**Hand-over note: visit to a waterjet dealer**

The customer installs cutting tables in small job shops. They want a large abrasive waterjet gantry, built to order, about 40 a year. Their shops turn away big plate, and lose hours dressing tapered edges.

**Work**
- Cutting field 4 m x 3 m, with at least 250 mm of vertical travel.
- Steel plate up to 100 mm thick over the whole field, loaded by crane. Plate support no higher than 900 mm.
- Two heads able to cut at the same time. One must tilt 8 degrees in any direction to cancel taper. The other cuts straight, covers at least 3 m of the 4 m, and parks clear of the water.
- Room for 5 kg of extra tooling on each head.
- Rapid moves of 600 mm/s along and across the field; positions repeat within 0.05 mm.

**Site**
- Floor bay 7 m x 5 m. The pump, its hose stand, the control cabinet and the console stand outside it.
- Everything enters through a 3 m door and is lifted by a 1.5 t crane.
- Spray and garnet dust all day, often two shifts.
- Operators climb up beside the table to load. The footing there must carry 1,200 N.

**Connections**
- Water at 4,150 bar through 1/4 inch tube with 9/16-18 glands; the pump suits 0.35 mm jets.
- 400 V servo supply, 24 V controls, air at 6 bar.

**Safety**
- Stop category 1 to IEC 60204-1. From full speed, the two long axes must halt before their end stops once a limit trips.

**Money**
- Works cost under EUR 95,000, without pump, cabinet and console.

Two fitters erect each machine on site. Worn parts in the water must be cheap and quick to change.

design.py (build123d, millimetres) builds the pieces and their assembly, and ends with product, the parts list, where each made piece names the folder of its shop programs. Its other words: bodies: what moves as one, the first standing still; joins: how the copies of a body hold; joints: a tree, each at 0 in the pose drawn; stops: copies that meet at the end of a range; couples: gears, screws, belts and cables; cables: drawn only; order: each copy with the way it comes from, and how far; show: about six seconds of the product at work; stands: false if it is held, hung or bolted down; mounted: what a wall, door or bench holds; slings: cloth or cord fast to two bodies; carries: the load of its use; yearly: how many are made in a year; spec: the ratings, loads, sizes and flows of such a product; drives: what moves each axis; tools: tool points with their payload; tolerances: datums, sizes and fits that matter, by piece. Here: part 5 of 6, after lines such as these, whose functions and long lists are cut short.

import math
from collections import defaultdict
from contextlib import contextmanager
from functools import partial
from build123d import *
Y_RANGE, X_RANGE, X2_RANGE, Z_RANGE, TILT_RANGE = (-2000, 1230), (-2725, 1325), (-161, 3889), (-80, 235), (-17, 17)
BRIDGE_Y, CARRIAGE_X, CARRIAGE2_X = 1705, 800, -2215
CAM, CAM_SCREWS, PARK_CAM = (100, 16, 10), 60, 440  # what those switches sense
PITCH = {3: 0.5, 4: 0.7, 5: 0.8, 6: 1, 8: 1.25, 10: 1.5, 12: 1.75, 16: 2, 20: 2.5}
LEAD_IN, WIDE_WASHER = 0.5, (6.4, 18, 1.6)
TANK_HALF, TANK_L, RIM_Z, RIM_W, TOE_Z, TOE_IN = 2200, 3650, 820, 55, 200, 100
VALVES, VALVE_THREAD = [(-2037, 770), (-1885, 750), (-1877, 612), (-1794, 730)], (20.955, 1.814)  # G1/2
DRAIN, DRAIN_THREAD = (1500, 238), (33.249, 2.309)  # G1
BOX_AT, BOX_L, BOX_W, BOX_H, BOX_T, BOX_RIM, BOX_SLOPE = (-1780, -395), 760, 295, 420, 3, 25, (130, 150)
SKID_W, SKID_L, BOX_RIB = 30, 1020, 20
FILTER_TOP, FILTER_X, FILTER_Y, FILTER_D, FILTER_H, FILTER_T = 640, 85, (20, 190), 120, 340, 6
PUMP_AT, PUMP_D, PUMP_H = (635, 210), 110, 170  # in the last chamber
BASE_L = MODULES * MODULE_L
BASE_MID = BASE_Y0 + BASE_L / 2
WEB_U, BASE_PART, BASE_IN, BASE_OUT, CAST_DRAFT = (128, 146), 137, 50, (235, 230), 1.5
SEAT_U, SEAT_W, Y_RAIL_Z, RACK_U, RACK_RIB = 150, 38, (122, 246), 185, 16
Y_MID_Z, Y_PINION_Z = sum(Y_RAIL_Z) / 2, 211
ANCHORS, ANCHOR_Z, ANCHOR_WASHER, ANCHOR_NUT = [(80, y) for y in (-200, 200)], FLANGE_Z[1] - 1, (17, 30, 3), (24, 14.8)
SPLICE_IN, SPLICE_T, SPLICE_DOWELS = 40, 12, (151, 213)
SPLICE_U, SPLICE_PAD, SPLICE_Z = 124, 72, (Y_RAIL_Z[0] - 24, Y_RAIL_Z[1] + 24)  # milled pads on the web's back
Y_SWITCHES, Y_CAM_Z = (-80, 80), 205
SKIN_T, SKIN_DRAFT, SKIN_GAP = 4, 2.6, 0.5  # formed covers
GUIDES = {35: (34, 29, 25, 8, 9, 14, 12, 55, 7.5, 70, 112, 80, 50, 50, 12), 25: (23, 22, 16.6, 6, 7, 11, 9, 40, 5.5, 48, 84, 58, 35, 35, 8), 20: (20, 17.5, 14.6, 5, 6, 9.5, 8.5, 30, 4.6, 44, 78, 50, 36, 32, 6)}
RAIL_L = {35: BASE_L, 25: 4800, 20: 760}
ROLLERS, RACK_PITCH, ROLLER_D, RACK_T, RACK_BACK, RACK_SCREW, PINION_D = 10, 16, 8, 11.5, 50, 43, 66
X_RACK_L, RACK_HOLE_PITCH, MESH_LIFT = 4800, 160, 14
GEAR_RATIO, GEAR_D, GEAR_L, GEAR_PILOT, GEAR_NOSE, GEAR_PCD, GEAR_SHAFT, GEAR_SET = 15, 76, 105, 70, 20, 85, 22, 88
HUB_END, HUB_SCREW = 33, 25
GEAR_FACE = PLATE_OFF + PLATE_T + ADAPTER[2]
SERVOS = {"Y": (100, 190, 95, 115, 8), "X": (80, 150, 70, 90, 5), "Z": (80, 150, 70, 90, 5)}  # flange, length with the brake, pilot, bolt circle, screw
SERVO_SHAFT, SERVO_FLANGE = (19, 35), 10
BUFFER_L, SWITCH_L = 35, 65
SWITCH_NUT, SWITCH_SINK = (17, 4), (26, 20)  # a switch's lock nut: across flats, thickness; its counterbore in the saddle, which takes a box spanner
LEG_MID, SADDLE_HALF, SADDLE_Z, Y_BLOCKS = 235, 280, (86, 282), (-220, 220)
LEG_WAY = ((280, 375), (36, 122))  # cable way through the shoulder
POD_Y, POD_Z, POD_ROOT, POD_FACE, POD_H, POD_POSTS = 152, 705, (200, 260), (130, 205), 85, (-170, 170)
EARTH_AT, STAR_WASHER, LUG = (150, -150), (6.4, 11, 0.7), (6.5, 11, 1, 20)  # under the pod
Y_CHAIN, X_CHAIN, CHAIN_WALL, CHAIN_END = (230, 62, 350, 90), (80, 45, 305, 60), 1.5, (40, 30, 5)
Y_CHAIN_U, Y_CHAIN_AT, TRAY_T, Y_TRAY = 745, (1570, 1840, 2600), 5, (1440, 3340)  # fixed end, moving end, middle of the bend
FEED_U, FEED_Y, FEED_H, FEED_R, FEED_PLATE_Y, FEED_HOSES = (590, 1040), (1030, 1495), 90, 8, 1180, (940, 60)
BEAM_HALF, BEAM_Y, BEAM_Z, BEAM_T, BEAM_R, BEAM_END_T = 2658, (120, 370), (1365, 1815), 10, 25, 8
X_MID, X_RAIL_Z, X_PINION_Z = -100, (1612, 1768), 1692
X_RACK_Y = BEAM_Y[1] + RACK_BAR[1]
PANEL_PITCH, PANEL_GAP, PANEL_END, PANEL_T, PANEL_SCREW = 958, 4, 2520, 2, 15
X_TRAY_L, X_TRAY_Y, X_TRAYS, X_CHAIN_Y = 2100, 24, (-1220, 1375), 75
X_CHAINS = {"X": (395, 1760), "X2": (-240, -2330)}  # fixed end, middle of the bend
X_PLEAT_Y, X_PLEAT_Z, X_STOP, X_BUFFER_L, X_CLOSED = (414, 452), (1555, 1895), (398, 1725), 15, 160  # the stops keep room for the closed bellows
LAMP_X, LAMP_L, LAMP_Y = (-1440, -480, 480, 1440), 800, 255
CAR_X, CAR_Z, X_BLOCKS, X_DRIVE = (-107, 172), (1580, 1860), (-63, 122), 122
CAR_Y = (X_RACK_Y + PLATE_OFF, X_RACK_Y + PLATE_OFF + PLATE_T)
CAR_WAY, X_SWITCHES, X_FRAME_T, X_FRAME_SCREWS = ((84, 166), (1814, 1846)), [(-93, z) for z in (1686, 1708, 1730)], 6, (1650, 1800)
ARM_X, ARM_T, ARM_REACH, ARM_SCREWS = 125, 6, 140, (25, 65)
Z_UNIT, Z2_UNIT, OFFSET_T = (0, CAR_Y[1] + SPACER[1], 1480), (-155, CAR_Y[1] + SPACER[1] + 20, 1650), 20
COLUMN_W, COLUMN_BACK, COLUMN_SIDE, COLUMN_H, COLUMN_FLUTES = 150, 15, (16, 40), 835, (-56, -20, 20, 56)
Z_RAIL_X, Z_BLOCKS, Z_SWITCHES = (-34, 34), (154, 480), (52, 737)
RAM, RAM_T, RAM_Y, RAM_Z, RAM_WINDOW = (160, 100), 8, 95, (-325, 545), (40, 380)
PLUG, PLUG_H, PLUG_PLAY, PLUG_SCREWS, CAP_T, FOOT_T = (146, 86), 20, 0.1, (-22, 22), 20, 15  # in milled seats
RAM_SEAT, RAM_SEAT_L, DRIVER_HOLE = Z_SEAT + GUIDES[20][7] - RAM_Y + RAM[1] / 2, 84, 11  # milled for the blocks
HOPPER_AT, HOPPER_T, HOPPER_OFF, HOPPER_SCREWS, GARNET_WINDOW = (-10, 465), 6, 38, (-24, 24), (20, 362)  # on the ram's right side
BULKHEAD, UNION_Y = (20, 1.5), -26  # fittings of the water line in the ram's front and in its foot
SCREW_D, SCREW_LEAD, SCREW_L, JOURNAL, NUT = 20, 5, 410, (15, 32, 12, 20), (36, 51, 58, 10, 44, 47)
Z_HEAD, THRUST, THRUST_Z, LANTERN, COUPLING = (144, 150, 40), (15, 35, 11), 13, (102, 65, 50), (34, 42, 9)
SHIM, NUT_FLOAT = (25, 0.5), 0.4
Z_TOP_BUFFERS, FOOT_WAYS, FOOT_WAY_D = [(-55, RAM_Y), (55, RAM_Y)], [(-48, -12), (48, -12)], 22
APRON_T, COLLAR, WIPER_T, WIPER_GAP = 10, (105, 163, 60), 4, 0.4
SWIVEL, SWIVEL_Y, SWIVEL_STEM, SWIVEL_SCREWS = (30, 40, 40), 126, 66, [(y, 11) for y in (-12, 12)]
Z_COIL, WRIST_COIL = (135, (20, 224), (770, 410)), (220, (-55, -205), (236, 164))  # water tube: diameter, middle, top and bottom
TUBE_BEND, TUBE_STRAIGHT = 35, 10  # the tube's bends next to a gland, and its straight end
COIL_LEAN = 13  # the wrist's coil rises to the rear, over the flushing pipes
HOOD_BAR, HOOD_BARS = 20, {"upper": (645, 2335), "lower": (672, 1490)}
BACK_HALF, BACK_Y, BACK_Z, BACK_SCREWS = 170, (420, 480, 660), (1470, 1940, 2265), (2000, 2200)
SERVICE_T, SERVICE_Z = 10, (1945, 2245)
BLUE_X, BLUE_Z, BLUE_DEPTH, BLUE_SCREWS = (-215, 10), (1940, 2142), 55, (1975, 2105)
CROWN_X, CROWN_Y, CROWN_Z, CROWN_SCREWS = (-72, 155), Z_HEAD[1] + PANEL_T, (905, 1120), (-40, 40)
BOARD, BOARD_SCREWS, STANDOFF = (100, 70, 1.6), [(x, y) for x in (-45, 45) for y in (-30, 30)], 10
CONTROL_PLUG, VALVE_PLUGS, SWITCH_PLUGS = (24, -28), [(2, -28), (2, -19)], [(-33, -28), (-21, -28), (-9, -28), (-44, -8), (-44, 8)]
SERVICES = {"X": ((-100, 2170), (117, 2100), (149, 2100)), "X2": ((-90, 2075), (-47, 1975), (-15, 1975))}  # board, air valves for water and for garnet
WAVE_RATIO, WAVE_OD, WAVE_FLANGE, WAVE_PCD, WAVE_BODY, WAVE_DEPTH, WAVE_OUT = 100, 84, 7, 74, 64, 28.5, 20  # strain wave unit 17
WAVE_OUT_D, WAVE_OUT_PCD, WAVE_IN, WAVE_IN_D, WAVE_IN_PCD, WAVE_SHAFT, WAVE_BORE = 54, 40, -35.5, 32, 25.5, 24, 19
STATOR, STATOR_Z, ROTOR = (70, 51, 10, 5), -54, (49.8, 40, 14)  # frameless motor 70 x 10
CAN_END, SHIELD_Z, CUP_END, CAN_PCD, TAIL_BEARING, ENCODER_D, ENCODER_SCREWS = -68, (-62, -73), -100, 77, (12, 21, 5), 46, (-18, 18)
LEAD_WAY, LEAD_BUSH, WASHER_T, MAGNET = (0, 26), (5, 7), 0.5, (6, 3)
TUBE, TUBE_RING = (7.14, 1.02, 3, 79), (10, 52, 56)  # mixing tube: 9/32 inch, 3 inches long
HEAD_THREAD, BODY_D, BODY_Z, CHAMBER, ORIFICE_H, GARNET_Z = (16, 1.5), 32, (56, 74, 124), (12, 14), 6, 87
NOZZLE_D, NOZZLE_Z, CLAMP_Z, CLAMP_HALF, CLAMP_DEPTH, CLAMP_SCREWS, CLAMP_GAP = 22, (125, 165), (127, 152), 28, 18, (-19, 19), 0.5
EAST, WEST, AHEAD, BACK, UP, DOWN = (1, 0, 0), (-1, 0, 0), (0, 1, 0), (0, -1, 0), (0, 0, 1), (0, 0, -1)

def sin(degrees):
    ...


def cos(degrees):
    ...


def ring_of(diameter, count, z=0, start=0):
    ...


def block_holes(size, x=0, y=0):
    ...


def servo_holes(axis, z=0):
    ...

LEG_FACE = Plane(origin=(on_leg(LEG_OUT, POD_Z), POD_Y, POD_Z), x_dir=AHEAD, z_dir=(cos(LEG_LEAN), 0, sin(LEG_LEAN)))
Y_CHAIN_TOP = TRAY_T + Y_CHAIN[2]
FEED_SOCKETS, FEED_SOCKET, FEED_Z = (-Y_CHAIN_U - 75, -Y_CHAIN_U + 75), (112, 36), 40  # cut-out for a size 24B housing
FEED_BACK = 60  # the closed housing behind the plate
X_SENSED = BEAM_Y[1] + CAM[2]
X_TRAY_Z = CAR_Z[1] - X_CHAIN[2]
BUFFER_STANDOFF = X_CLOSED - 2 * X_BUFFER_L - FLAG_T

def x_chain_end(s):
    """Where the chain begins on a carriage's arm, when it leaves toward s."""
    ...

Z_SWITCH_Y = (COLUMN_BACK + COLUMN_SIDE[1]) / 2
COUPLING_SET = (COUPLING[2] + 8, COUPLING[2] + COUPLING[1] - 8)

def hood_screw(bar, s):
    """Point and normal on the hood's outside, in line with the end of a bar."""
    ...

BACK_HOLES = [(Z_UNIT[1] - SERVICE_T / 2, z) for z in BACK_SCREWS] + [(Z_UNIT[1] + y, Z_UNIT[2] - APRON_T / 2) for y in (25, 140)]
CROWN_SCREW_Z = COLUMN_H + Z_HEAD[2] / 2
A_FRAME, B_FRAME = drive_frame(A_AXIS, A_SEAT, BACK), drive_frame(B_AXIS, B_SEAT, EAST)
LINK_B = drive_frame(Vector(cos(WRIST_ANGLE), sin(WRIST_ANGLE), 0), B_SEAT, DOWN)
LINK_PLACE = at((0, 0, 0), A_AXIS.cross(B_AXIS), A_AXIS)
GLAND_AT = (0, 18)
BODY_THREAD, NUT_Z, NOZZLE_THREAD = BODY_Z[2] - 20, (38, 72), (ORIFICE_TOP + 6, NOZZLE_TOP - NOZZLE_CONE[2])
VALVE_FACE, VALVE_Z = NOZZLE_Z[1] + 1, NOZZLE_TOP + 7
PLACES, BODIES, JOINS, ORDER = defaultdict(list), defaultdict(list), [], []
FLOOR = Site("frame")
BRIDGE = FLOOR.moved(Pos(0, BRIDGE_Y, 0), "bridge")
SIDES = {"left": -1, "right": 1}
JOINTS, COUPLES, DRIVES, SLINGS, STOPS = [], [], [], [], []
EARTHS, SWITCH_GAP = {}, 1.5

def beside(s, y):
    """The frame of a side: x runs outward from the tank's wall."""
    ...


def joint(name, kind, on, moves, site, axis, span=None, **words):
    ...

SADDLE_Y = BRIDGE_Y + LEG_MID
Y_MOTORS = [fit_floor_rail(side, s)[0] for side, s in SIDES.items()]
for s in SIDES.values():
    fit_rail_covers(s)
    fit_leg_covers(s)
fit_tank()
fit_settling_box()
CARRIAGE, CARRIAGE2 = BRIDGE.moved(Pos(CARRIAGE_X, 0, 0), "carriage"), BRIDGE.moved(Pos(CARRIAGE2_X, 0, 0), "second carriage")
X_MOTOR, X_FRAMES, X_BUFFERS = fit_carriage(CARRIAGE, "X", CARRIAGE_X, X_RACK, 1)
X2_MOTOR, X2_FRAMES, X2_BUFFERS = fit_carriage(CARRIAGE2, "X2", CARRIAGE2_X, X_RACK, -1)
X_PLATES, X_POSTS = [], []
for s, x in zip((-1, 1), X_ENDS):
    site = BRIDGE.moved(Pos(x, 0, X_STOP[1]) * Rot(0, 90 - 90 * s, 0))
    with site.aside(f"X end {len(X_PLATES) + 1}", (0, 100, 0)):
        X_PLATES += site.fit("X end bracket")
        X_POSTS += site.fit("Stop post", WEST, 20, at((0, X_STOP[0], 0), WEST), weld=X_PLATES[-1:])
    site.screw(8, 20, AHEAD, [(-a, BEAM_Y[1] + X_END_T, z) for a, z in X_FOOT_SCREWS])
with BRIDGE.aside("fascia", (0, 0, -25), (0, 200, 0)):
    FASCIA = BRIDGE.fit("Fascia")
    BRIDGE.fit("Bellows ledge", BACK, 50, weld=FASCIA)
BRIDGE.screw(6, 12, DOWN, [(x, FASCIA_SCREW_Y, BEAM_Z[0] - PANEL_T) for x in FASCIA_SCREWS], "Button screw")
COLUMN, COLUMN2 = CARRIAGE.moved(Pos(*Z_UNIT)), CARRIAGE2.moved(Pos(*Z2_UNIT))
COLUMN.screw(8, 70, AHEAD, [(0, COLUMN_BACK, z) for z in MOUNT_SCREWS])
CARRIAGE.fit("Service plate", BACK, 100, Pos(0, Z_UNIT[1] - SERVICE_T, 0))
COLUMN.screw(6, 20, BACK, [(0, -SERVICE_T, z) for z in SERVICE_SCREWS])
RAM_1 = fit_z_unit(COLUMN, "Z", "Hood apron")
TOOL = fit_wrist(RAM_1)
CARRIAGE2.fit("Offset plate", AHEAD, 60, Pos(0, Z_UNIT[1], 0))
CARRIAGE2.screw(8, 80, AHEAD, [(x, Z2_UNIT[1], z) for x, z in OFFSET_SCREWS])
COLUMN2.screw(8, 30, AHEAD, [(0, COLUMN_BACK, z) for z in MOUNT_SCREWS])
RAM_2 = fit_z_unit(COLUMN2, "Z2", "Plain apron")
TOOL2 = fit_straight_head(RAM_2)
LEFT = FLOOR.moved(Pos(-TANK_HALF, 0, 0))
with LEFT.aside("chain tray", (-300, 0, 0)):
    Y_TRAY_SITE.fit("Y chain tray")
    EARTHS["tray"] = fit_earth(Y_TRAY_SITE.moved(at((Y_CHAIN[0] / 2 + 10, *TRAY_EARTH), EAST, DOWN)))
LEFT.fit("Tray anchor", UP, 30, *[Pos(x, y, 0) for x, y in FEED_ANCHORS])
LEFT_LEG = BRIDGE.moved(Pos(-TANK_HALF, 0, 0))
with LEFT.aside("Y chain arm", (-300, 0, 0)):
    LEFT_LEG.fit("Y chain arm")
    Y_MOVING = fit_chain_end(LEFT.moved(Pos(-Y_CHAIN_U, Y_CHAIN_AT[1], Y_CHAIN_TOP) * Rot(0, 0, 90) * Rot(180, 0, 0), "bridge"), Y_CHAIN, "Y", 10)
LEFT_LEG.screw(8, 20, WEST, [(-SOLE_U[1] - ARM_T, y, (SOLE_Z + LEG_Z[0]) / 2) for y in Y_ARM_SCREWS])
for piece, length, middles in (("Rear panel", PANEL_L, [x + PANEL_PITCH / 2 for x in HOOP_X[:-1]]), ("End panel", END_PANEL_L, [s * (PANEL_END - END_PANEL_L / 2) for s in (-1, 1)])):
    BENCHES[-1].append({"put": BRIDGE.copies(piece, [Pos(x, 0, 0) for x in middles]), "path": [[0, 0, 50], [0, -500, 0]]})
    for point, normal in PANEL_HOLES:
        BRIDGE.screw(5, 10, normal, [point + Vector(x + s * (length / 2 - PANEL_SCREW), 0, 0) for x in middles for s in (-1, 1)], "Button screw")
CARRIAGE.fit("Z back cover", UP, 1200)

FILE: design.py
for s in SIDES.values():
    CARRIAGE.screw(5, 10, (s, 0, 0), [(s * BACK_HALF, y, z) for y, z in BACK_HOLES], "Button screw")
for bar, way in (("lower", UP), ("upper", AHEAD)):
    site = CARRIAGE.moved(Pos(0, *HOOD_BARS[bar]))
    site.fit(f"{bar.title()} hood bar", AHEAD, 50)
    site.screw(6, 30, way, [Vector(x, 0, 0) + Vector(way) * HOOD_BAR / 2 for x in CROWN_SCREWS])
CARRIAGE.fit("Z hood", AHEAD, 250)
for point, normal in [hood_screw(bar, s) for bar in HOOD_BARS for s in (-1, 1)]:
    CARRIAGE.cover_screw(16, normal, [point])
CARRIAGE2.fit("Junction cover", BACK, 100, Pos(0, Z_UNIT[1], 0))
for x, way in zip(BLUE_X, (WEST, EAST)):
    CARRIAGE2.screw(5, 10, way, [(x, Z_UNIT[1] + OFFSET_T / 2, z) for z in BLUE_SCREWS], "Button screw")
with COLUMN2.aside("motor crown", (0, 0, 300)):
    CROWN = COLUMN2.fit("Motor crown")
    COLUMN2.fit("Crown lid", AHEAD, 200, weld=CROWN)
for y, way in ((-PANEL_T, BACK), (CROWN_Y, AHEAD)):
    COLUMN2.screw(6, 12, way, [(x, y, CROWN_SCREW_Z) for x in CROWN_SCREWS], "Button screw")

joint("Y", "slide", "frame", "bridge", BRIDGE.moved(Pos(TANK_HALF + SEAT_U, LEG_MID, Y_MID_Z)), AHEAD, Y_RANGE)
joint("X", "slide", "bridge", CARRIAGE.body, CARRIAGE.moved(Pos(0, X_RACK_Y, X_PINION_Z)), EAST, X_RANGE, after={"X2": X2_RANGE[0]})
joint("X2", "slide", "bridge", CARRIAGE2.body, CARRIAGE2.moved(Pos(0, X_RACK_Y, X_PINION_Z)), EAST, X2_RANGE, after={"X": X_RANGE[1]})
STOPS += [{"joint": "X", "at": X_RANGE[0], "between": [X_BUFFERS[0], X2_BUFFERS[1]]}, {"joint": "X", "at": X_RANGE[1], "between": [X_BUFFERS[1], X_POSTS[1]]},
          {"joint": "X2", "at": X2_RANGE[0], "between": [X2_BUFFERS[0], X_POSTS[0]]}, {"joint": "X2", "at": X2_RANGE[1], "between": [X2_BUFFERS[1], X_BUFFERS[0]]}]

# A roller pinion bears 2.4 kN, and its amplifier is limited to that.
DRIVES += [{"joint": "Y", "by": Y_MOTORS[0], "rated": 4800, "peak": 4800, "speed": 600, "brake": True}]  # both legs' drives together; only the left motor is named
DRIVES += [{"joint": axis, "by": motor, "rated": 1340, "peak": 2400, "speed": 600, "brake": True} for axis, motor in (("X", X_MOTOR), ("X2", X2_MOTOR))]

# Cables and hoses where they run under covers
#
#   400 V servo amplifiers, limited to 4.5 A for each Y, X and X2 motor and to 3.3 A for Z and Z2: one hybrid cable
#     a motor (4 x 1.5 mm2, the encoder's pair, and the brake's pair, 24 V 0.5 A, from the amplifier's brake output).
#     Each amplifier has its breaker and watches the thermal protector in its motor's winding. Those of Z and Z2 push down with 500 N at most,
#     and stop on a following error, so that a nozzle that meets the work doesn't overload the wrist.
#   48 V 20 A for the two wrist amplifiers, 3.5 A rated and 7.2 A peak: one cable a drive (3 x 0.5 mm2, and 5 V 60 mA and three RS-422 pairs
#     for its encoder board). The encoder reads one turn of the motor; after each start the axis finds its zero on its stop pin, at low current.
#   24 V 10 A: a control cable to each carriage's IO board (2 A; its five proximity switches and the two air valves' coils plug in there),
#     one to the four lamps (2 A), one to the two limit switches of each saddle, and one to the sump pump (2.5 A).
#   Water and garnet have an output each in the cabinet, which feeds its coil: water on first, garnet off first. The coils' return is closed
#     only while the carriage's zone switch senses no cam, so that the second head can't fire where it parks; there its ram is also kept up.
#   Earth: each motor through its cable, the feed box through its connectors' frames; the bridge, the tank, each floor rail and the chain tray
#     by a lead of 6 mm2 to a screw of its own.
# Air at 6 bar and garnet come through the feed box. Water at 4,150 bar comes overhead from the pump, which stands apart with the stand that
# carries its tee and two swivels. From there a whip of steel tube leads to each unit's swivel, so that both heads can cut together.

CABLES = []
RUBBER, ORANGE, AIR, GARNET, EARTH, HIGH_PRESSURE = "black rubber", "#d9641e plastic", "#2f6fd0 plastic", "#b9a48a plastic", "#8fb320 plastic", "stainless steel"


def run(site, *stations):
    """Points, each with the way that the cable takes there."""
    return [[site.body, site.point(*p), site.way(Vector(way).normalized())] for p, way in stations]


def cable(d, finish, *runs):
    CABLES.append({"d": d, "finish": finish, "through": sum(runs, [])})


LEFT_POD = BRIDGE.moved(beside(-1, POD_Y) * Pos(0, -POD_Y, 0) * LEG_FACE.location)


def into_leg(lane, hose=False):
    """From the feed box through the Y chain and the pod into the left leg; 15 lanes side by side."""
    off, (fixed, moving, bend) = (lane - 7) * 14.5, Y_CHAIN_AT
    x, low, high = off - Y_CHAIN_U, TRAY_T + Y_CHAIN[1] / 2, Y_CHAIN_TOP - Y_CHAIN[1] / 2
    if hose:
        start = -FEED_HOSES[0] + (lane - 1) * 15
        feed = [((-1020, 915 - 13 * lane, 5), (1, 0.6, 0)), ((start, FEED_Y[0], 12), AHEAD), ((start, FEED_PLATE_Y, FEED_Z), AHEAD)]
    else:
        feed = [((FEED_SOCKETS[lane >= 9] + ((lane - 3) % 6 - 2.5) * 14, FEED_PLATE_Y + FEED_BACK, FEED_Z), AHEAD)]
    across = (7.5 - lane) * 14.5 + math.copysign(7, 7.5 - lane)  # either side of the lower standoff
    return (run(LEFT, *feed, ((x, fixed - 80, low), AHEAD), ((x, bend, low), AHEAD), ((x, bend + (high - low) / 2, (low + high) / 2), UP))
            + run(LEFT_LEG, ((x, bend - BRIDGE_Y, high), BACK), ((x, moving - BRIDGE_Y - 90, high), BACK), ((x, -45, high + 65), UP), ((-690 + off / 4, POD_Y - across - 25, 455), (1, 0.6, 0.1)))
            + run(LEFT_POD, ((across, -235, 28), (0, 1, -0.1)), ((across, -130, 30), AHEAD), ((across, -20, -45), (0, 1, -0.6))))


def over_shoulder(lane):
    """Up the leg, through the shoulder, and along the beam's rear."""
    u, y, z = LEG_WAY[0][0] + 17 + lane % 5 * 15, LEG_WAY[1][0] + 26 + lane // 5 * 20, 1430 + lane % 5 * 15
    return run(LEFT_LEG, ((-u, y, 1270), UP), ((-u, y, BEAM_Z[0] + 5), UP), ((-u + z - BEAM_Z[0] + 10, y, z), EAST)), y, z


def to_carriage(lane, slot, car, axis, leaves):
    climb, y, z = over_shoulder(lane)
    fixed = X_CHAINS[axis][0]
    turn = [((fixed + 110, y, z), EAST), ((fixed + 180, X_CHAIN_Y, (z + X_TRAY_Z) / 2 + 10), UP)] if leaves < 0 else [((fixed - 310, y, z), EAST)]
    return into_leg(lane, lane < 3) + climb + run(BRIDGE, *turn) + through_x_chain(slot, car, axis, leaves)


def through_x_chain(slot, car, axis, leaves):
    """In one of the chain's eight slots, then under the arm and through the carriage plate."""
    (fixed, bend), across, deep = X_CHAINS[axis], (slot % 4 - 1.5) * 16, (slot // 4 - 0.5) * 16
    low, high, mid, x = X_TRAY_Z + X_CHAIN[1] / 2 + deep, CAR_Z[1] - X_CHAIN[1] / 2 - deep, X_CHAIN_Y + across, ARM_X - leaves * across
    place = CARRIAGE_X if leaves > 0 else CARRIAGE2_X
    return (run(BRIDGE, ((fixed - leaves * 75, mid, low), (leaves, 0, 0)), ((bend, mid, low), (leaves, 0, 0)), ((bend + leaves * (high - low) / 2, mid, (low + high) / 2), UP))
            + run(car, ((bend - place, mid, high), (-leaves, 0, 0)), ((x_chain_end(leaves) - leaves * 55, mid, high), (-leaves, 0, 0)), ((x, X_CHAIN_Y + 110, high - 4), AHEAD), ((x, CAR_Y[1] + 5, high - 7), AHEAD)))


def foot_way(ram, s, k):
    """Out of the ram's foot on side s."""
    x, y = s * FOOT_WAYS[1][0] + k * 3.7, FOOT_WAYS[1][1]
    return run(ram, ((x, y, 0), DOWN), ((x, y, RAM_Z[0] - FOOT_T - 3), DOWN))


def into_ram(column, ram, s, k):
    """By a loop that rolls as the ram moves, into the ram's front, and down inside it."""
    x, z = s * FOOT_WAYS[1][0] + k * 5, RAM_WINDOW[1]
    loop = run(column, ((s * 160, 215 + k * 12, 560), UP), ((s * 130, 185 + k * 12, 680), (-s, -1, 0)))
    return loop + run(ram, ((s * 115, 110 + k * 12, z + 55), DOWN), ((x, RAM[1] / 2, z), BACK), ((x, FOOT_WAYS[1][1] + 20, z - 60), DOWN)) + foot_way(ram, s, k)


def coil(size, start, quarters, hand):
    """Stations a quarter turn apart down an upright helix, from the angle start; hand 1 runs anticlockwise."""
    d, (x, y), (top, bottom) = size
    fall = (top - bottom) / quarters
    angles = [start + hand * 90 * k for k in range(quarters + 1)]
    return [((x + d / 2 * cos(a), y + d / 2 * sin(a), top - k * fall), (-hand * sin(a), hand * cos(a), -4 * fall / (math.pi * d))) for k, a in enumerate(angles)]


def water_line(column, ram):
    """Two of the line's three tubes: the coil that takes up the Z stroke, and the straight one within the ram. Gives the start of the third.

    The coil is wound to the length that it has at mid-stroke.
    """
    turns, z, inside = coil(Z_COIL, 0, 60, 1), RAM_WINDOW[1], RAM[1] / 2 - RAM_T
    gland, union = Vector((Z_HEAD[0] + SWIVEL[0]) / 2, SWIVEL_Y, COLUMN_H - 14), RAM_Z[0] + PLUG_H - LEAD_IN
    lead = [(gland, DOWN), (gland - (0, 0, TUBE_STRAIGHT), DOWN), (gland + (0, TUBE_BEND, -TUBE_STRAIGHT - TUBE_BEND), (0, 1, -0.05))]
    lower = [((x, y - RAM_Y, h), way) for (x, y, h), way in turns[27:]]
    (x, y, h), _ = lower[-1]
    tail = [((x / 2, y + x / 2, (h + z) / 2), (-1, 0, -0.25)), ((0, y, z + 2), (0, -1, -0.1)), ((0, inside + RAM_T + 24, z), BACK)]
    cable(6.35, HIGH_PRESSURE, run(column, *lead, *turns[:27]), run(ram, *lower, *tail))
    cable(6.35, HIGH_PRESSURE, run(ram, ((0, inside - 12, z - 27), DOWN), ((0, inside - 12, 170), DOWN), ((0, UNION_Y, -200), DOWN), ((0, UNION_Y, union + 24), DOWN)))
    return run(ram, ((0, UNION_Y, union - FOOT_T - PLUG_H - 24), DOWN))


def y_socket(s):
    return run(FLOOR.moved(beside(s, SADDLE_Y), "bridge"), ((RACK_U + GEAR_FACE + GEAR_L + SERVOS["Y"][1] - 46, 0, 430), DOWN), ((RACK_U + GEAR_FACE + GEAR_L + SERVOS["Y"][1] - 46, 0, Y_PINION_Z + SERVOS["Y"][0] / 2 + 24), DOWN))


def down_leg(s, lane):
    """On the left, straight from the pod; on the right, along the beam and down through that shoulder."""
    if s < 0:
        return into_leg(lane) + run(LEFT_LEG, ((-440, POD_Y + lane * 14 - 110, 770), EAST), ((-385, POD_Y + lane * 14 - 110, 700), DOWN))
    climb, y, z = over_shoulder(lane)
    u = LEG_WAY[0][0] + 20 + lane % 5 * 15
    return into_leg(lane) + climb + run(BRIDGE, ((TANK_HALF + u - 100, y, z), EAST), ((TANK_HALF + u, y, BEAM_Z[0]), DOWN), ((TANK_HALF + u, y, 1260), DOWN), ((TANK_HALF + 430, LEG_MID, 700), DOWN))


for s, lanes in ((-1, (13, 14)), (1, (11, 12))):
    saddle = FLOOR.moved(beside(s, SADDLE_Y), "bridge")
    cable(12, ORANGE, down_leg(s, lanes[0]), y_socket(s))
    tail = WEB_U[1] + CAM[2] + SWITCH_GAP + SWITCH_L
    cable(6, RUBBER, down_leg(s, lanes[1]), run(saddle, ((420, 80, 400), DOWN), ((330, 80, Y_CAM_Z), WEST), ((tail, Y_SWITCHES[1], Y_CAM_Z), WEST)))
    cable(4, RUBBER, run(saddle, ((tail, Y_SWITCHES[1], Y_CAM_Z), EAST), ((300, 70, 240), UP), ((300, 0, 270), BACK), ((300, -70, 240), DOWN), ((tail, Y_SWITCHES[0], Y_CAM_Z), WEST)))

LUG_END = ((0, -LUG[3], STAR_WASHER[2] + 3), AHEAD)
cable(5, EARTH, into_leg(13.6)[:-2], run(LEFT_POD, ((-122, -200, 14), (-1, 0.6, -0.2))), run(EARTHS["bridge"], LUG_END))
RAIL_LUG = SPLICE_U - SPLICE_T - STAR_WASHER[2] - 3
EARTH_WAYS = {
    "right": [((-540, 1535, 3), EAST), ((-30, 1530, 3), EAST), ((35, 1460, 5), BACK), ((110, 1390, 9), EAST), ((2 * TANK_HALF - 110, 1390, 9), EAST), ((2 * TANK_HALF - 20, 1480, 9), AHEAD), ((2 * TANK_HALF + 25, BASE_MID, 55), UP), ((2 * TANK_HALF + RAIL_LUG, BASE_MID, 135), UP)],
    "left": [((-540, BASE_MID, 3), EAST), ((-70, BASE_MID, 3), EAST), ((-25, BASE_MID, 50), UP), ((-RAIL_LUG, BASE_MID, 135), UP)],
    "tank": [((-540, 1575, 3), EAST), ((-30, 1580, 3), EAST), ((70, 1760, 3), (0.3, 1, 0))],
    "tray": [],
}
for k, (name, way) in enumerate(EARTH_WAYS.items()):
    cable(5, EARTH, run(LEFT, ((FEED_SOCKETS[1] + 49, FEED_PLATE_Y + FEED_BACK, 29 + 7 * k), AHEAD), ((-607, Y_TRAY[0] - 20, 3 + 7 * k), AHEAD), ((-607, FEED_Y[1], 3 + 7 * k), AHEAD), *way), run(EARTHS[name], LUG_END))

# The cabinet's two leads, as far as they lie by the machine
for x, d, floor in zip(FEED_SOCKETS, (24, 14), ([((-880, 950, 12), (-1, -0.9, 0)), ((-1015, 865, 12), (-1, -0.55, 0))], [((-600, 975, 7), EAST), ((-505, 1110, 7), (0.5, 1, 0)), ((-330, 1275, 7), (1, 0.7, 0))])):
    cable(d, RUBBER, run(LEFT, ((x, FEED_PLATE_Y - 18, FEED_Z), BACK), *floor))

CLIMB, LAMP_LEAD_Y, _ = over_shoulder(14)
cable(5, RUBBER, into_leg(14.45), CLIMB, run(BRIDGE, ((LAMP_X[0] - 600, LAMP_LEAD_Y, 1400), (1, 0, -1)), ((LAMP_X[0] - 500, LAMP_Y - 60, BEAM_Z[0] - 25), (1, 1, 0)), ((LAMP_X[0] - LAMP_L / 2 + 25, LAMP_Y, BEAM_Z[0] - 13), EAST)))
for a, b in zip(LAMP_X, LAMP_X[1:]):
    cable(5, RUBBER, run(BRIDGE, ((a + LAMP_L / 2 - 25, LAMP_Y, BEAM_Z[0] - 13), EAST), ((b - LAMP_L / 2 + 25, LAMP_Y, BEAM_Z[0] - 13), EAST)))

X_SOCKET = (X_DRIVE, X_RACK_Y + GEAR_FACE + GEAR_L + SERVOS["X"][1] - 46, X_PINION_Z + SERVOS["X"][0] / 2 + 24)
Z_SOCKET = (SERVOS["Z"][0] / 2 + 24, RAM_Y, COLUMN_H + Z_HEAD[2] + LANTERN[1] + SERVOS["Z"][1] - 46)
HOPPER_X, HOPPER_Y, HOPPER_Z = RAM[0] / 2 + HOPPER_OFF, *HOPPER_AT
for car, column, ram, axis, leaves, lanes in ((CARRIAGE, COLUMN, RAM_1, "X", 1, (3, 4, 5, 0, 1)), (CARRIAGE2, COLUMN2, RAM_2, "X2", -1, (8, 9, 10, 0, 2))):
    feed = partial(to_carriage, car=car, axis=axis, leaves=leaves)
    (bx, bz), *valves = SERVICES[axis]
    back, front = (Z_UNIT[1] - SERVICE_T, Z_UNIT[1]) if leaves > 0 else (Z_UNIT[1], Z2_UNIT[1])
    top = back - STANDOFF - BOARD[2] - 6
    cable(12, ORANGE, feed(lanes[0], 1), run(car, ((X_DRIVE + 24, 560, 1812), AHEAD), ((X_DRIVE + 8, 625, 1806), (-0.3, 1, -0.2)), (X_SOCKET, DOWN)))
    if leaves > 0:
        cable(12, ORANGE, feed(lanes[1], 2), run(column, ((92, 25, 420), UP), ((92, 18, 880), UP), ((122, 55, 1005), (0, 1, 0.5)), (Z_SOCKET, WEST)))
        through_plate = lambda k: [((110 + 12 * k, 520, 1940), UP), ((110 + 12 * k, front - 5, 2000), BACK), ((70 + 12 * k, 445, 2060), (-1, 0, 1))]
    else:
        sling = [((135, 520, 1892), UP), ((142, 455, 1952), BACK), ((310, 300, 1958), (1, -0.4, 0.1)), ((380, 295, 2039), (-0.2, 0.1, 1)), ((195, 395, 2294), (-0.55, 0.35, 0.75)), ((37, 530, 2495), (-0.5, 0.4, 0.6))]
        cable(18, RUBBER, run(car, ((ARM_X, 462, 1830), AHEAD), *sling), run(column, ((122, RAM_Y, 925), (-0.2, 0, 1)), (Z_SOCKET, WEST)))  # conduit
        cable(12, ORANGE, feed(lanes[1], 2))
        through_plate = lambda k: [((105 + 12 * k, 510, 1870), UP), ((50 + 6 * k, 468, 1915), WEST), ((-20 + 8 * k, 455, 1965), UP)]
    cable(8, RUBBER, feed(lanes[2], 0), run(car, *through_plate(0), ((bx + CONTROL_PLUG[0], top, bz + CONTROL_PLUG[1]), UP)))
    for k, ((vx, vz), (a, b)) in enumerate(zip(valves, VALVE_PLUGS)):
        vz += 62
        over = [((vx, front + 26, vz + 18), AHEAD), ((vx, front + 41, vz - 10), DOWN), ((122 + 12 * k, front + 41, 2030), DOWN)] if leaves > 0 else [((vx + 20, front + 12, vz + 22 + 8 * k), EAST), ((36 + 8 * k, back + 10, vz), DOWN), ((85 + 8 * k, back - 5, 1950), DOWN)]
        cable(4, RUBBER, run(car, ((vx, front + 12, vz), UP), *over, *through_plate(k + 1)[1:], ((bx + a, top - 5 * k, bz + b), UP)))
    for k, (x, z) in enumerate(X_SWITCHES):
        tail = X_SENSED + SWITCH_GAP + SWITCH_L
        cable(4, RUBBER, run(car, ((x, tail, z), AHEAD), ((x + 13, tail + 13, z + 1), (1, 0, 0.2)), ((x + 38 - 5 * k, tail + 13, z + 30), UP), ((x + 38 - 5 * k, tail + 15, 1930), UP), ((bx + SWITCH_PLUGS[k][0], top, bz + SWITCH_PLUGS[k][1]), UP)))
    switch = lambda z: ((Z_RAIL_X[0] - GUIDES[20][9] / 2 - SWITCH_GAP - SWITCH_L, Z_SWITCH_Y, z), WEST)
    climb = [((-160, 466, 1900), UP)] if leaves > 0 else [((-240, 477, 1860), (0.6, 0, 1)), ((-190, 477, 1935), UP)]
    cable(4, RUBBER, run(column, switch(Z_SWITCHES[0]), ((-146, Z_SWITCH_Y, Z_SWITCHES[0] + 20), UP)), run(car, *climb, ((bx - 62, top, bz - 50), UP), ((bx + SWITCH_PLUGS[3][0], top, bz + SWITCH_PLUGS[3][1]), EAST)))
    over = [((-146, 490, SERVICE_Z[1] + 9), BACK), ((bx - 62, top, bz + 50), DOWN)] if leaves > 0 else [((-250, 500, 2100), DOWN), ((-235, 478, 1935), DOWN), ((-200, 478, 1915), EAST), ((-175, 474, 1960), UP), ((bx - 75, top, bz - 30), UP)]
    cable(4, RUBBER, run(column, switch(Z_SWITCHES[1]), ((-146, Z_SWITCH_Y, Z_SWITCHES[1] + 18 * leaves), (0, 0, leaves))), run(car, *over, ((bx + SWITCH_PLUGS[4][0], top, bz + SWITCH_PLUGS[4][1]), EAST)))
    (wx, wz), (gx, _) = valves
    cable(6, AIR, feed(lanes[3], 3), run(car, *([((150, 500, 1900), UP)] if leaves > 0 else [((105, 520, 1850), (-1, 0.3, 0.5))]), ((gx, front + 12, wz - 28), UP)))
    cable(6, AIR, run(car, ((gx - 14, front + 10, wz), WEST), ((wx + 14, front + 10, wz), WEST)))
    slack = [((161, 560, 2040), DOWN), ((162, 690, 1960), (0, 0.3, -1))] if leaves > 0 else [((gx + 50, 560, 1950), (1, 1, 0)), ((60, 680, 2000), UP)]
    cable(4, AIR, run(car, ((gx, front + 20, wz), AHEAD), *slack), run(ram, ((HOPPER_X + 4, HOPPER_Y + 60, HOPPER_Z), BACK), ((HOPPER_X + 4, HOPPER_Y + 15, HOPPER_Z), BACK)))  # opens the garnet gate
    slack = [((158, 560, 1845), AHEAD), ((150, 745, 1960), UP)] if leaves > 0 else [((120, 560, 1880), (0, 1, 1)), ((110, 720, 2080), UP)]
    cable(10, GARNET, feed(lanes[4], 4), run(car, *slack), run(ram, ((HOPPER_X + 25, HOPPER_Y + 70, HOPPER_Z + 195), (-0.3, -1, 0.1)), ((HOPPER_X, HOPPER_Y, HOPPER_Z + 145), DOWN)))

HEAD, HEAD2 = TOOL.moved(body="head"), TOOL2
A_CASE, B_CASE = TOOL.moved(A_FRAME), TOOL.moved(LINK_PLACE * LINK_B, "wrist link")
for case, lane, k, outside in ((A_CASE, 6, 1, [((110, -67, 240), EAST), ((250, -55, 275), (0.6, 1, 0.1))]), (B_CASE, 7, -1, [((46, -35, 245), AHEAD), ((50, 120, 250), AHEAD), ((35, 235, 265), (-0.3, 1, -0.4))])):
    under_hopper = run(COLUMN, ((160, 80, 336 + 4 * k), AHEAD), ((160, 175 + 12 * k, 380), (0, 0.5, 1)))
    cable(6, RUBBER, to_carriage(lane, lane - 1, CARRIAGE, "X", 1), under_hopper, into_ram(COLUMN, RAM_1, 1, k), run(TOOL, *outside), run(case, ((*GLAND_AT, CUP_END - 50), UP), ((*GLAND_AT, CUP_END + 6), UP), ((*GLAND_AT, SHIELD_Z[1] - 7), UP)))
    cable(4, RUBBER, run(case, ((*GLAND_AT, SHIELD_Z[1] - 7), DOWN), ((0, (GLAND_AT[1] + LEAD_WAY[1]) / 2, SHIELD_Z[1] - 13), AHEAD), ((*LEAD_WAY, SHIELD_Z[1]), UP), ((*LEAD_WAY, SHIELD_Z[0]), UP), ((0, STATOR[1] / 2 + 2, STATOR_Z - STATOR[3]), UP)))

for car, column, ram, head, axis, s in ((CARRIAGE, COLUMN, RAM_1, HEAD, "X", -1), (CARRIAGE2, COLUMN2, RAM_2, HEAD2, "X2", 1)):
    x, z = SERVICES[axis][1]
    front = (Z_UNIT if s < 0 else Z2_UNIT)[1]
    around = [((160, 545, 2060), (0, 0.5, -1)), ((160, 690, 1880), (0, 0.5, -1)), ((115, 735, 1790), (-0.5, 0.3, -0.6)), ((0, 750, 1740), WEST), ((-130, 700, 1800), (-0.3, -0.2, 1))] if s < 0 else [((15, 550, 1940), (1, 1, -0.6)), ((25, 660, 1950), (0, 1, 1))]
    cable(6, AIR, run(car, ((x, front + 20, z), AHEAD), *around), into_ram(column, ram, s, -1), run(head, ((-140, -55, 235), DOWN), ((-100, 0, VALVE_Z), EAST)))
    chute = run(ram, ((HOPPER_X, HOPPER_Y, HOPPER_Z - 45), DOWN), ((RAM[0] / 2 - RAM_T / 2, HOPPER_Y, GARNET_WINDOW[1]), (-1, 0, -0.15)), ((35, HOPPER_Y - 8, 290), DOWN), ((35, HOPPER_Y - 8, 180), DOWN))
    cable(8, GARNET, chute, foot_way(ram, s, 1), run(head, ((-80, -70, 140), DOWN), ((-70, -12, GARNET_Z), (1, 0.5, 0)), ((-CHAMBER[0] / 2 - 32, 0, GARNET_Z), EAST)))

# Each whip swings freely between its two swivels. The first is 5.7 m long and the second 6.6 m; their furthest corners lie 5.2 and 5.6 m from the stand.
STEM = ((Z_HEAD[0] + SWIVEL[0]) / 2, SWIVEL_Y - SWIVEL[1] / 2 - SWIVEL_STEM, COLUMN_H + Z_HEAD[2] / 2 - 5)
cable(6.35, HIGH_PRESSURE, run(COLUMN, (STEM, BACK)), run(CARRIAGE, ((65, 465, 2420), (-0.3, 0.1, 1)), ((60, 520, 2615), (0.4, 0.1, 1)), ((360, 495, 2885), (1, -0.2, 0.55)), ((775, 345, 3040), (1, -0.45, 0.22))),
      run(BRIDGE, ((2040, 95, 3095), (1, -0.6, 0.04)), ((2655, -305, 3080), (1, -1, -0.1))),
      run(FLOOR, ((2850, 920, 2925), (-0.1, -1, -0.4)), ((2550, 295, 2625), (-0.8, -1, -0.45)), ((1800, -395, 2345), (-1, -0.75, -0.3)), ((1050, -825, 2195), (-1, -0.5, -0.15))))
cable(6.35, HIGH_PRESSURE, run(COLUMN2, (STEM, BACK)), run(CARRIAGE2, ((-40, 430, 2540), (0.5, -0.3, 0.6)), ((420, 350, 2690), (1, -0.05, 0.2))),
      run(BRIDGE, ((0, 150, 2830), (1, -0.2, 0.03))), run(FLOOR, ((1450, 1250, 2780), (1, -0.9, -0.15)), ((1900, 300, 2560), (-0.1, -1, -0.25)), ((1050, -825, 2255), (-1, -0.7, -0.2))))
COIL_TOP = Pos(*WRIST_COIL[1], WRIST_COIL[2][0])
LEANING = TOOL.moved(COIL_TOP * Rot(-COIL_LEAN, 0, 0) * COIL_TOP.inverse())
cable(6.35, HIGH_PRESSURE, water_line(COLUMN, RAM_1), run(LEANING, *coil(WRIST_COIL, 90, 31, 1)), run(HEAD, ((49, -145, 150), (-0.2, 1, -0.05)), ((15, -74, 185), (-0.65, 1, 0.5)), ((0, -30, VALVE_Z), AHEAD)))
cable(6.35, HIGH_PRESSURE, water_line(COLUMN2, RAM_2), run(HEAD2, ((45, 62, 350), (0.2, -0.7, -1)), ((40, -25, 300), (-0.3, -1, -0.6)), ((5, -35 - TUBE_BEND, VALVE_Z + 5 + TUBE_BEND), (-0.25, 0, -1)), ((0, -30, VALVE_Z), AHEAD)))

# Hoses of the tank's valves and of the settling box. Those on the floor lead to the shop's water and drain, and the flushing pipes to a garnet
# pump that stands apart
BOX = FLOOR.moved(Pos(*BOX_AT, 0))
for k, (x, z) in enumerate(VALVES[:2]):
    cable(16, RUBBER, run(FLOOR, ((x, -70, z), BACK), ((x - 10 - 60 * k, -125, z - 70), DOWN), ((x - 20 - 70 * k, -70, 130), DOWN), ((x - 100 - 70 * k, 10, 8), (-1, 0.6, 0)), ((-2480, 30 * k, 8), WEST), ((-2720 + 70 * k, 420, 8), AHEAD), ((-2480, 960 - 50 * k, 8), (1, 0.7, 0))))
(x, z), (x2, z2) = VALVES[2:]
cable(16, RUBBER, run(FLOOR, ((x, -70, z), BACK), ((x + 45, -125, z - 55), (0.8, -0.2, -1))), run(BOX, ((45, 245, BOX_H + 35), (0.5, 0, -1)), ((60, 240, 200), DOWN)))
cable(16, "grey rubber", run(FLOOR, ((x2, -70, z2), BACK), ((x2 - 20, -125, z2 - 60), (0, 0.3, -1)), ((x2 - 45, -50, 420), DOWN), ((x2 - 75, -45, 90), DOWN)),
      run(BOX, ((-70, 285, 12), (0.4, -1, 0)), ((-20, 220, 90), UP), ((-25, 205, BOX_H - 30), UP), ((40, 190, BOX_H + 35), (1, -0.2, 0)), ((110, 175, BOX_H - 50), DOWN), ((110, 175, 200), DOWN)))

FILTERS = [(BOX_L + BOX_T + FILTER_X, y, FILTER_TOP - 40) for y in FILTER_Y]
PUMP_Z = SKID_W + BOX_T
cable(16, "grey rubber", run(BOX, ((PUMP_AT[0] + PUMP_D / 2 - 10, PUMP_AT[1], PUMP_Z + 90), UP), ((680, 220, 500), (0.1, 0, 1)), ((FILTERS[1][0] - FILTER_D / 2, *FILTERS[1][1:]), EAST)))
cable(7, RUBBER, run(BOX, ((*PUMP_AT, PUMP_Z + PUMP_H), UP), ((650, 60, BOX_H + 40), BACK), ((660, -35, BOX_H - 60), DOWN), ((680, -110, 4), BACK), ((700, -330, 4), BACK)))
cable(16, "grey rubber", run(BOX, ((FILTERS[1][0], FILTERS[1][1] - FILTER_D / 2, FILTERS[1][2]), BACK), ((FILTERS[0][0], FILTERS[0][1] + FILTER_D / 2, FILTERS[0][2]), BACK)))
cable(16, RUBBER, run(BOX, ((FILTERS[0][0] + FILTER_D / 2, *FILTERS[0][1:]), EAST), ((1010, 0, 480), DOWN), ((1010, -80, 60), (0, -1, -1)), ((1010, -330, 8), BACK)))

# Materials and finishes

STEEL, CAST, STAINLESS, ALLOY, PROFILE, SHEET, ABS = "mild steel S235", "cast steel", "stainless steel 304", "aluminium 6061-T6", "aluminium 6063-T6", "steel DC01", "ABS"
TANK_GREY, LIGHT, SLATE, DARK, TEAL, BLUE = (f"{colour} paint" for colour in ("#a9ab9c", "#9ea5aa", "#59606a", "#2a2c2f", "#0f8a99", "#27489a"))
ZINC, BLACK, SILVER, BRIGHT = "zinc steel", "black anodised aluminium", "aluminium", "stainless steel"
MADE = [
    (STEEL, TANK_GREY, "End trough, Middle trough, Rear wall, Front wall, Tapped flange, Plain flange, Flushing pipe, Pipe foot"),
    (STEEL, DARK, "Cross sill, End sill, Middle sill, End bracket, Cap shelf, Cap deck, Buffer post, Y chain tray, Y chain arm, Beam, Beam shoe, Beam end, Rail pad, Rack bar, Panel hoop, End hoop, Bellows guide, X chain tray, X end bracket, Stop post"),
    (STEEL, "#453226 steel", "Comb, Comb tie, Slat, Wear plate, Rear wear plate, Long wear plate, Wall plate, Joint armour"),
    (STEEL, ZINC, "Splice plate, Saddle, Y bellows frame, X bellows frame, Limit cam, Parking cam, Limit flag"),
    (CAST, DARK, "Base module"),
    (CAST, SLATE, "Left leg, Right leg"),
    (SHEET, LIGHT, "Rear panel, End panel, Fascia, Bellows ledge"),
    (SHEET, SLATE, "Z back cover, Motor crown, Crown lid"),
    (SHEET, BLUE, "Junction cover"),
    (SHEET, DARK, "Bellows track, Ram collar"),
    (STEEL, "#7b7d72 paint", "Settling trough, Settling back, Settling end, Settling baffle, Settling skid, Settling rib, Filter bracket"),
    (STAINLESS, BRIGHT, "Rotor shaft, Nozzle nut"),
    ("stainless steel 316", BRIGHT, "Head body"),
    ("stainless steel 17-4 PH H900", BRIGHT, "Nozzle tube"),
    ("aluminium 5052-H32", "#6d7175 paint", "Step cover, Step lip"),  # with grit in the paint
    ("aluminium 5052-H32", SILVER, "Feed cover, Feed plate, X chain arm"),
    (ALLOY, SILVER, "Drive adapter, Carriage plate, Z spacer, Wedge spacer, Service plate, Offset plate, Ram cap, Z head, Motor lantern, Upper hood bar, Lower hood bar"),
    (ALLOY, BLACK, "Hood apron, Plain apron, Ram foot, Drop arm, Wrist arm, Wrist link, Wrist housing, Bearing shield, Head clamp, Clamp base, Clamp cap"),
    (ALLOY, "#0f8a99 anodised aluminium", "Encoder cap"),
    (PROFILE, SILVER, "Z column"),
    (PROFILE, SLATE, "Ram"),
    (ABS, SLATE, "Rail cap, Leg pod, Shoulder cap"),  # the rail caps with grit in the paint
    (ABS, "#3a3e44 paint", "Foot cover"),
    (ABS, TEAL, "Z hood"),
    ("rubber EPDM", "black rubber", "Tank seal"),
    ("acetal (POM)", "black plastic", "Ram wiper"),
    ("FR4", "green", "IO board, Encoder board"),
]


def thread(male, d, starts, along, length, pitch=None):
    return [{"male": male, "d": d, "pitch": pitch or PITCH[d], "from": list(p), "to": list(Vector(p) + Vector(along) * length)} for p in starts]


def bought(name, material, finish, grams, *threads, **words):
    return {"bought": name, "material": material, "finish": finish, "grams": round(grams, 1), **({"threads": sum(threads, [])} if threads else {}), **words}


PIECES = {name: {"folder": name.lower().replace(" ", "_"), "material": material, "finish": finish} for material, finish, names in MADE for name in names.split(", ")}
PIECES["Head body"]["threads"] = thread(True, HEAD_THREAD[0], [(0, 0, BODY_Z[0])], UP, BODY_Z[1] - BODY_Z[0] - 3, HEAD_THREAD[1]) + thread(False, HEAD_THREAD[0], [(0, 0, BODY_Z[2])], DOWN, BODY_Z[2] - BODY_THREAD, HEAD_THREAD[1])
PIECES["Nozzle nut"]["threads"] = thread(False, HEAD_THREAD[0], [(0, 0, NUT_Z[1])], DOWN, NUT_Z[1] - TUBE_RING[1] - 3, HEAD_THREAD[1])
PIECES["Nozzle tube"]["threads"] = [t for low, high in ((NOZZLE_THREAD[0], NOZZLE_Z[0] - 3), (NOZZLE_Z[1] + 3, NOZZLE_THREAD[1])) for t in thread(True, HEAD_THREAD[0], [(0, 0, low)], UP, high - low, HEAD_THREAD[1])]
for kind, standard in (("Screw", "ISO4762"), ("Button screw", "ISO7380"), ("Countersunk screw", "ISO10642"), ("Set screw", "ISO4026")):
    PIECES |= {name: {"bought": f"{standard} {name.split()[-1]}", "material": STAINLESS, "finish": BRIGHT} for name in PLACES if name.startswith(f"{kind} M")}
for size in ("M5x12", "M5x20", "M6x20", "M6x25", "M8x25", "M8x30", "M8x35", "M16x45"):  # of guides, racks, drives and legs: class 10.9, zinc flake
    PIECES[f"Screw {size}"] |= {"material": "steel", "finish": ZINC}
for size, per_metre, grams, load in ((35, 6300, 1450, 49.5), (25, 3200, 510, 26.5), (20, 2200, 300, 17.8)):
    plated, finish = (", thin chrome plated", "chrome") if size == 20 else ("", "ground steel")  # no bellows keep the spray off the Z guides
    PIECES[f"Guide rail {size}"] = bought(f"profile rail {size}, {RAIL_L[size]} long{plated}", "bearing steel", finish, per_metre * RAIL_L[size] / 1000)
    greased = "double wipers and an oil reservoir for its life" if size == 20 else "grease nipple"
    PIECES[f"Guide block {size}"] = bought(f"ball carriage {size}, preloaded, {load} kN, with {greased}{plated}", "bearing steel", finish, grams, thread(False, GUIDES[size][3], [(x, y, GUIDES[size][7]) for x, y in block_holes(size)], DOWN, GUIDES[size][14]))
for axis, rating, brake, grams in (("Y", "1.5 kW, 4.77 N m", 4, 5900), ("X", "750 W, 2.39 N m", 2.4, 3200), ("Z", "750 W, 2.39 N m", 2.4, 3200)):
    motor = f"AC servo motor 400 V, {rating}, with 24 V spring brake of {brake} N m, 3000 rpm rated, 5000 at most, absolute encoder, thermal protector"
    PIECES |= {f"{axis} servo motor": bought(motor, "aluminium", "black paint", 0.7 * grams), f"{axis} servo rotor": bought(motor, "steel", "bright steel", 0.3 * grams)}
for axis in "YX":
    reducer = f"planetary gearbox 75, {GEAR_RATIO} to 1, 110 N m, taper roller bearings for 4.2 kN radial, for motor flange {SERVOS[axis][0]}"
    PIECES[f"{axis} gearbox"] = bought(reducer, "steel", "grey steel", 2500, thread(False, 6, ring_of(GEAR_PCD, 4, 0, 45), UP, 12), thread(False, SERVOS[axis][4], servo_holes(axis, GEAR_L), DOWN, 18))
    PIECES[f"{axis} gearbox output"] = bought(reducer, "steel", "bright steel", 800)
    PIECES[f"{axis} gearbox input"] = bought(reducer, "steel", "bright steel", 250, thread(False, 6, [(0, 18, GEAR_SET)], BACK, 8.5))
for name in ("Y rear", "Y front", "X left", "X middle", "X right"):
    PIECES[f"Pleated bellows {name}"] = {"bought": f"pleated way cover {name}, coated fabric with stiffeners", "material": "fabric", "finish": "black fabric"}
for name, size, length in (("Y", Y_CHAIN, 2.1), ("X", X_CHAIN, 2.5), ("X2", X_CHAIN, 2.5)):
    PIECES[f"Energy chain {name}"] = bought(f"energy chain {size[0]} x {size[1]}, for {name}", "PA6", "black plastic", length * 12 * size[0], flexible=True)
WAVE, TORQUE = "strain wave reducer, hollow unit 17, 100 to 1, 24 N m, bore 19, sealed and nickel plated", "frameless brushless servo motor kit 70, 48 V, 7.2 A, 0.75 N m"
SPINDLE, PAIR = f"ball screw and nut {SCREW_D} x {SCREW_LEAD}, thread {SCREW_L} long, 15.2 kN, with wipers and grease nipple, thin chrome plated", "angular contact bearing 7202 B"
PIECES |= {
    "Workpiece": {"bought": "aluminium plate, part cut", "material": "aluminium", "finish": "white plastic", "prop": True},
    "Y rack": bought(f"roller rack, pitch {RACK_PITCH}, {BASE_L} long", "hardened steel", "blackened steel", 8600),
    "X rack": bought(f"roller rack, pitch {RACK_PITCH}, {X_RACK_L} long", "hardened steel", "blackened steel", 10800),
    "Roller pinion": bought(f"roller pinion, {ROLLERS} sealed rollers, pitch {RACK_PITCH}, keyed bore {GEAR_SHAFT}, 2.4 kN", "hardened steel", "bright steel", 450, thread(False, 6, [(0, -20, HUB_SCREW)], AHEAD, 9)),
    "Levelling screw": bought("levelling foot M20 with lock nut, 76 across", "steel", ZINC, 650, thread(True, 20, [(0, 0, 39)], UP, 22)),
    "Floor anchor": bought("bonded anchor stud M16", "steel", ZINC, 130, thread(True, 16, [(0, 0, 0)], UP, ANCHOR_Z + 25)),
    "Anchor washer": {"bought": "ISO7089 M16"},
    "Anchor nut": {"bought": "ISO4032 M16"},
    "Tray anchor": bought("wedge floor anchor M10 with nut and washer", "steel", ZINC, 30),
    "Seam seal": {"bought": "bead of polyurethane sealant", "material": "rubber", "finish": "grey rubber"},
    "Ball valve": bought("ball valve G1/2 with hose tail", "brass", "nickel", 260, thread(True, VALVE_THREAD[0], [(0, 0, 0)], DOWN, 10, VALVE_THREAD[1])),
    "Drain valve": bought("ball valve G1 with hose tail", "brass", "nickel", 750, thread(True, DRAIN_THREAD[0], [(0, 0, 0)], DOWN, 12, DRAIN_THREAD[1])),
    "Sump pump": bought("submersible dirty-water pump 24 V 60 W, 12 litres a minute at 1 bar, with level switch", "PP", "black plastic", 1600),
    "Water filter": bought("cartridge filter housing, 10 inch", "PP", "#27489a plastic", 1500, thread(False, 6, [(x, 0, 0) for x in (-30, 30)], DOWN, 16)),
    "Y buffer": bought(f"rubber buffer 40 x {BUFFER_L}, M8", "rubber", "black rubber", 70, thread(True, 8, [(0, 0, 0)], DOWN, 10)),
    "Small buffer": bought(f"rubber buffer 20 x {BUFFER_L}, M6", "rubber", "black rubber", 20, thread(True, 6, [(0, 0, 0)], DOWN, 10)),
    "X buffer": bought(f"polyurethane buffer 25 x {X_BUFFER_L}, M6", "rubber", "black rubber", 15, thread(True, 6, [(0, 0, 0)], DOWN, 10)),
    "Buffer standoff": bought(f"hexagon standoff M6 x {BUFFER_STANDOFF}, 19 across, male and female", "steel", ZINC, 310, thread(True, 6, [(0, 0, 0)], DOWN, 9), thread(False, 6, [(0, 0, BUFFER_STANDOFF)], DOWN, 15)),
    "Proximity switch": bought("inductive proximity switch M12 x 1, 4 mm range, 24 V, PNP, normally closed", "brass", "nickel", 30, thread(True, 12, [(0, 0, 5)], UP, SWITCH_L - 13, 1)),
    "Switch nut": bought(f"thin panel nut M12x1, hexagon {SWITCH_NUT[0]}, {SWITCH_NUT[1]} thick, brass", "brass", "nickel", 5, thread(False, 12, [(0, 0, 0)], UP, SWITCH_NUT[1], 1)),
    "Pod standoff": bought(f"hexagon standoff M6 x {POD_H - SKIN_T}, male and female", "steel", ZINC, 90, thread(True, 6, [(0, 0, 0)], DOWN, 10), thread(False, 6, [(0, 0, POD_H - SKIN_T)], DOWN, 15)),
    "Board standoff": bought(f"hexagon standoff M3 x {STANDOFF}, male and female", "brass", "nickel", 2, thread(True, 3, [(0, 0, 0)], DOWN, 6), thread(False, 3, [(0, 0, STANDOFF)], DOWN, 7.5)),
    "Collar standoff": bought(f"hexagon standoff M5 x {COLLAR[2]}, male and female", STAINLESS, BRIGHT, 25, thread(True, 5, [(0, 0, 0)], DOWN, 8), thread(False, 5, [(0, 0, COLLAR[2])], DOWN, 12.5)),
    "Wide washer": bought("washer ISO 7093 M6", STAINLESS, BRIGHT, 3),
    "Earth lock washer": bought("serrated lock washer DIN 6798 A M6", STAINLESS, BRIGHT, 0.3),
    "Earth lug": bought("ring terminal lug DIN 46234, 6 mm2, M6", "copper", "nickel", 2.2),
    "Lead bush": bought(f"insulating bush {LEAD_BUSH[1]} x {LEAD_BUSH[0]}", "PA6", "white plastic", 1),
    "Hose grommet": bought(f"grommet for a {RAM_WINDOW[0]} hole in an {RAM_T} wall", "rubber", "black rubber", 10),
    "Garnet grommet": bought(f"grommet for a {GARNET_WINDOW[0]} hole in an {RAM_T} wall", "rubber", "black rubber", 4),
    "Blanking grommet": bought(f"blanking grommet for an {DRIVER_HOLE} hole in an {RAM_T} wall", "rubber", "black rubber", 2),
    "Feed grommet": bought(f"membrane grommet for a {FEED_HOSES[1]} hole in a {TRAY_T} wall", "rubber", "black rubber", 14),
    "Foot bush": bought(f"cable bush for a {FOOT_WAY_D} hole", "rubber", "black rubber", 5),
    "Y chain end": bought(f"end bracket with tie comb for energy chain {Y_CHAIN[0]} x {Y_CHAIN[1]}", "PA6", "black plastic", 140),
    "X chain end": bought(f"end bracket with tie comb for energy chain {X_CHAIN[0]} x {X_CHAIN[1]}", "PA6", "black plastic", 50),
    "Feed connector": bought("heavy-duty connector, size 24B, modular, keyed, 500 V, 16 A, in a closed IP67 housing with sealed cable entries", "aluminium", "grey paint", 550),
    "LED lamp": bought(f"sealed LED work light 24 V 12 W, {LAMP_L} long", "PC", "white plastic", 400),
    "Garnet hopper": bought("garnet metering hopper, 0.3 litre, air gate", "aluminium", SILVER, 600),
    "Air valve": bought("3/2 solenoid air valve 24 V 2 W, IP65", "aluminium", "black paint", 150),
    "Ball screw": bought(SPINDLE, "bearing steel", "chrome", 1000, thread(True, SCREW_D, [(0, 0, 0)], DOWN, SCREW_L, SCREW_LEAD), thread(True, JOURNAL[0], [(0, 0, JOURNAL[1])], DOWN, 11, 1)),
    "Ball nut": bought(SPINDLE, "bearing steel", "chrome", 338, thread(False, SCREW_D, [(0, 0, NUT[3])], DOWN, NUT[1], SCREW_LEAD)),
    "Thrust bearing outer ring": bought(PAIR, "bearing steel", "ground steel", 30),
    "Thrust bearing inner ring": bought(PAIR, "bearing steel", "ground steel", 15),
    "Lock nut": bought("precision lock nut M15 x 1", "steel", "blackened steel", 18, thread(False, JOURNAL[0], [(0, 0, 0)], UP, 8, 1)),
    "Bearing shim": bought(f"shim ring DIN 988, {SHIM[0]} x {THRUST[1]} x {SHIM[1]}, from a set", "steel", "bright steel", 2),
    "Coupling": bought(f"bellows coupling {JOURNAL[2]} to {SERVO_SHAFT[0]}, 10 N m", "aluminium", SILVER, 80, *[thread(False, 6, [(0, COUPLING[0] / 2, z - COUPLING[2])], BACK, (COUPLING[0] - d) / 2) for z, d in zip(COUPLING_SET, (JOURNAL[2], SERVO_SHAFT[0]))]),
    "Wave reducer": bought(WAVE, "steel", "grey steel", 680),
    "Wave reducer output": bought(WAVE, "steel", "bright steel", 200, thread(False, 3, ring_of(WAVE_OUT_PCD, 12, WAVE_OUT), DOWN, 5)),
    "Wave generator": bought(WAVE, "steel", "bright steel", 120, thread(False, 3, ring_of(WAVE_IN_PCD, 6, WAVE_IN), UP, 5)),
    "Wrist stator": bought(TORQUE, "electrical steel", "copper", 192),
    "Wrist rotor": bought(TORQUE, "steel", "nickel", 72),
    "Tail bearing outer ring": {"bought": "BEARING 6801"},
    "Tail bearing inner ring": {"bought": "BEARING 6801"},
    "Encoder magnet": bought(f"neodymium magnet {MAGNET[0]} x {MAGNET[1]}, magnetised across its diameter", "neodymium", "nickel", 0.6),
    "Front O-ring": {"bought": "ORING 63x2", "material": "rubber NBR"},
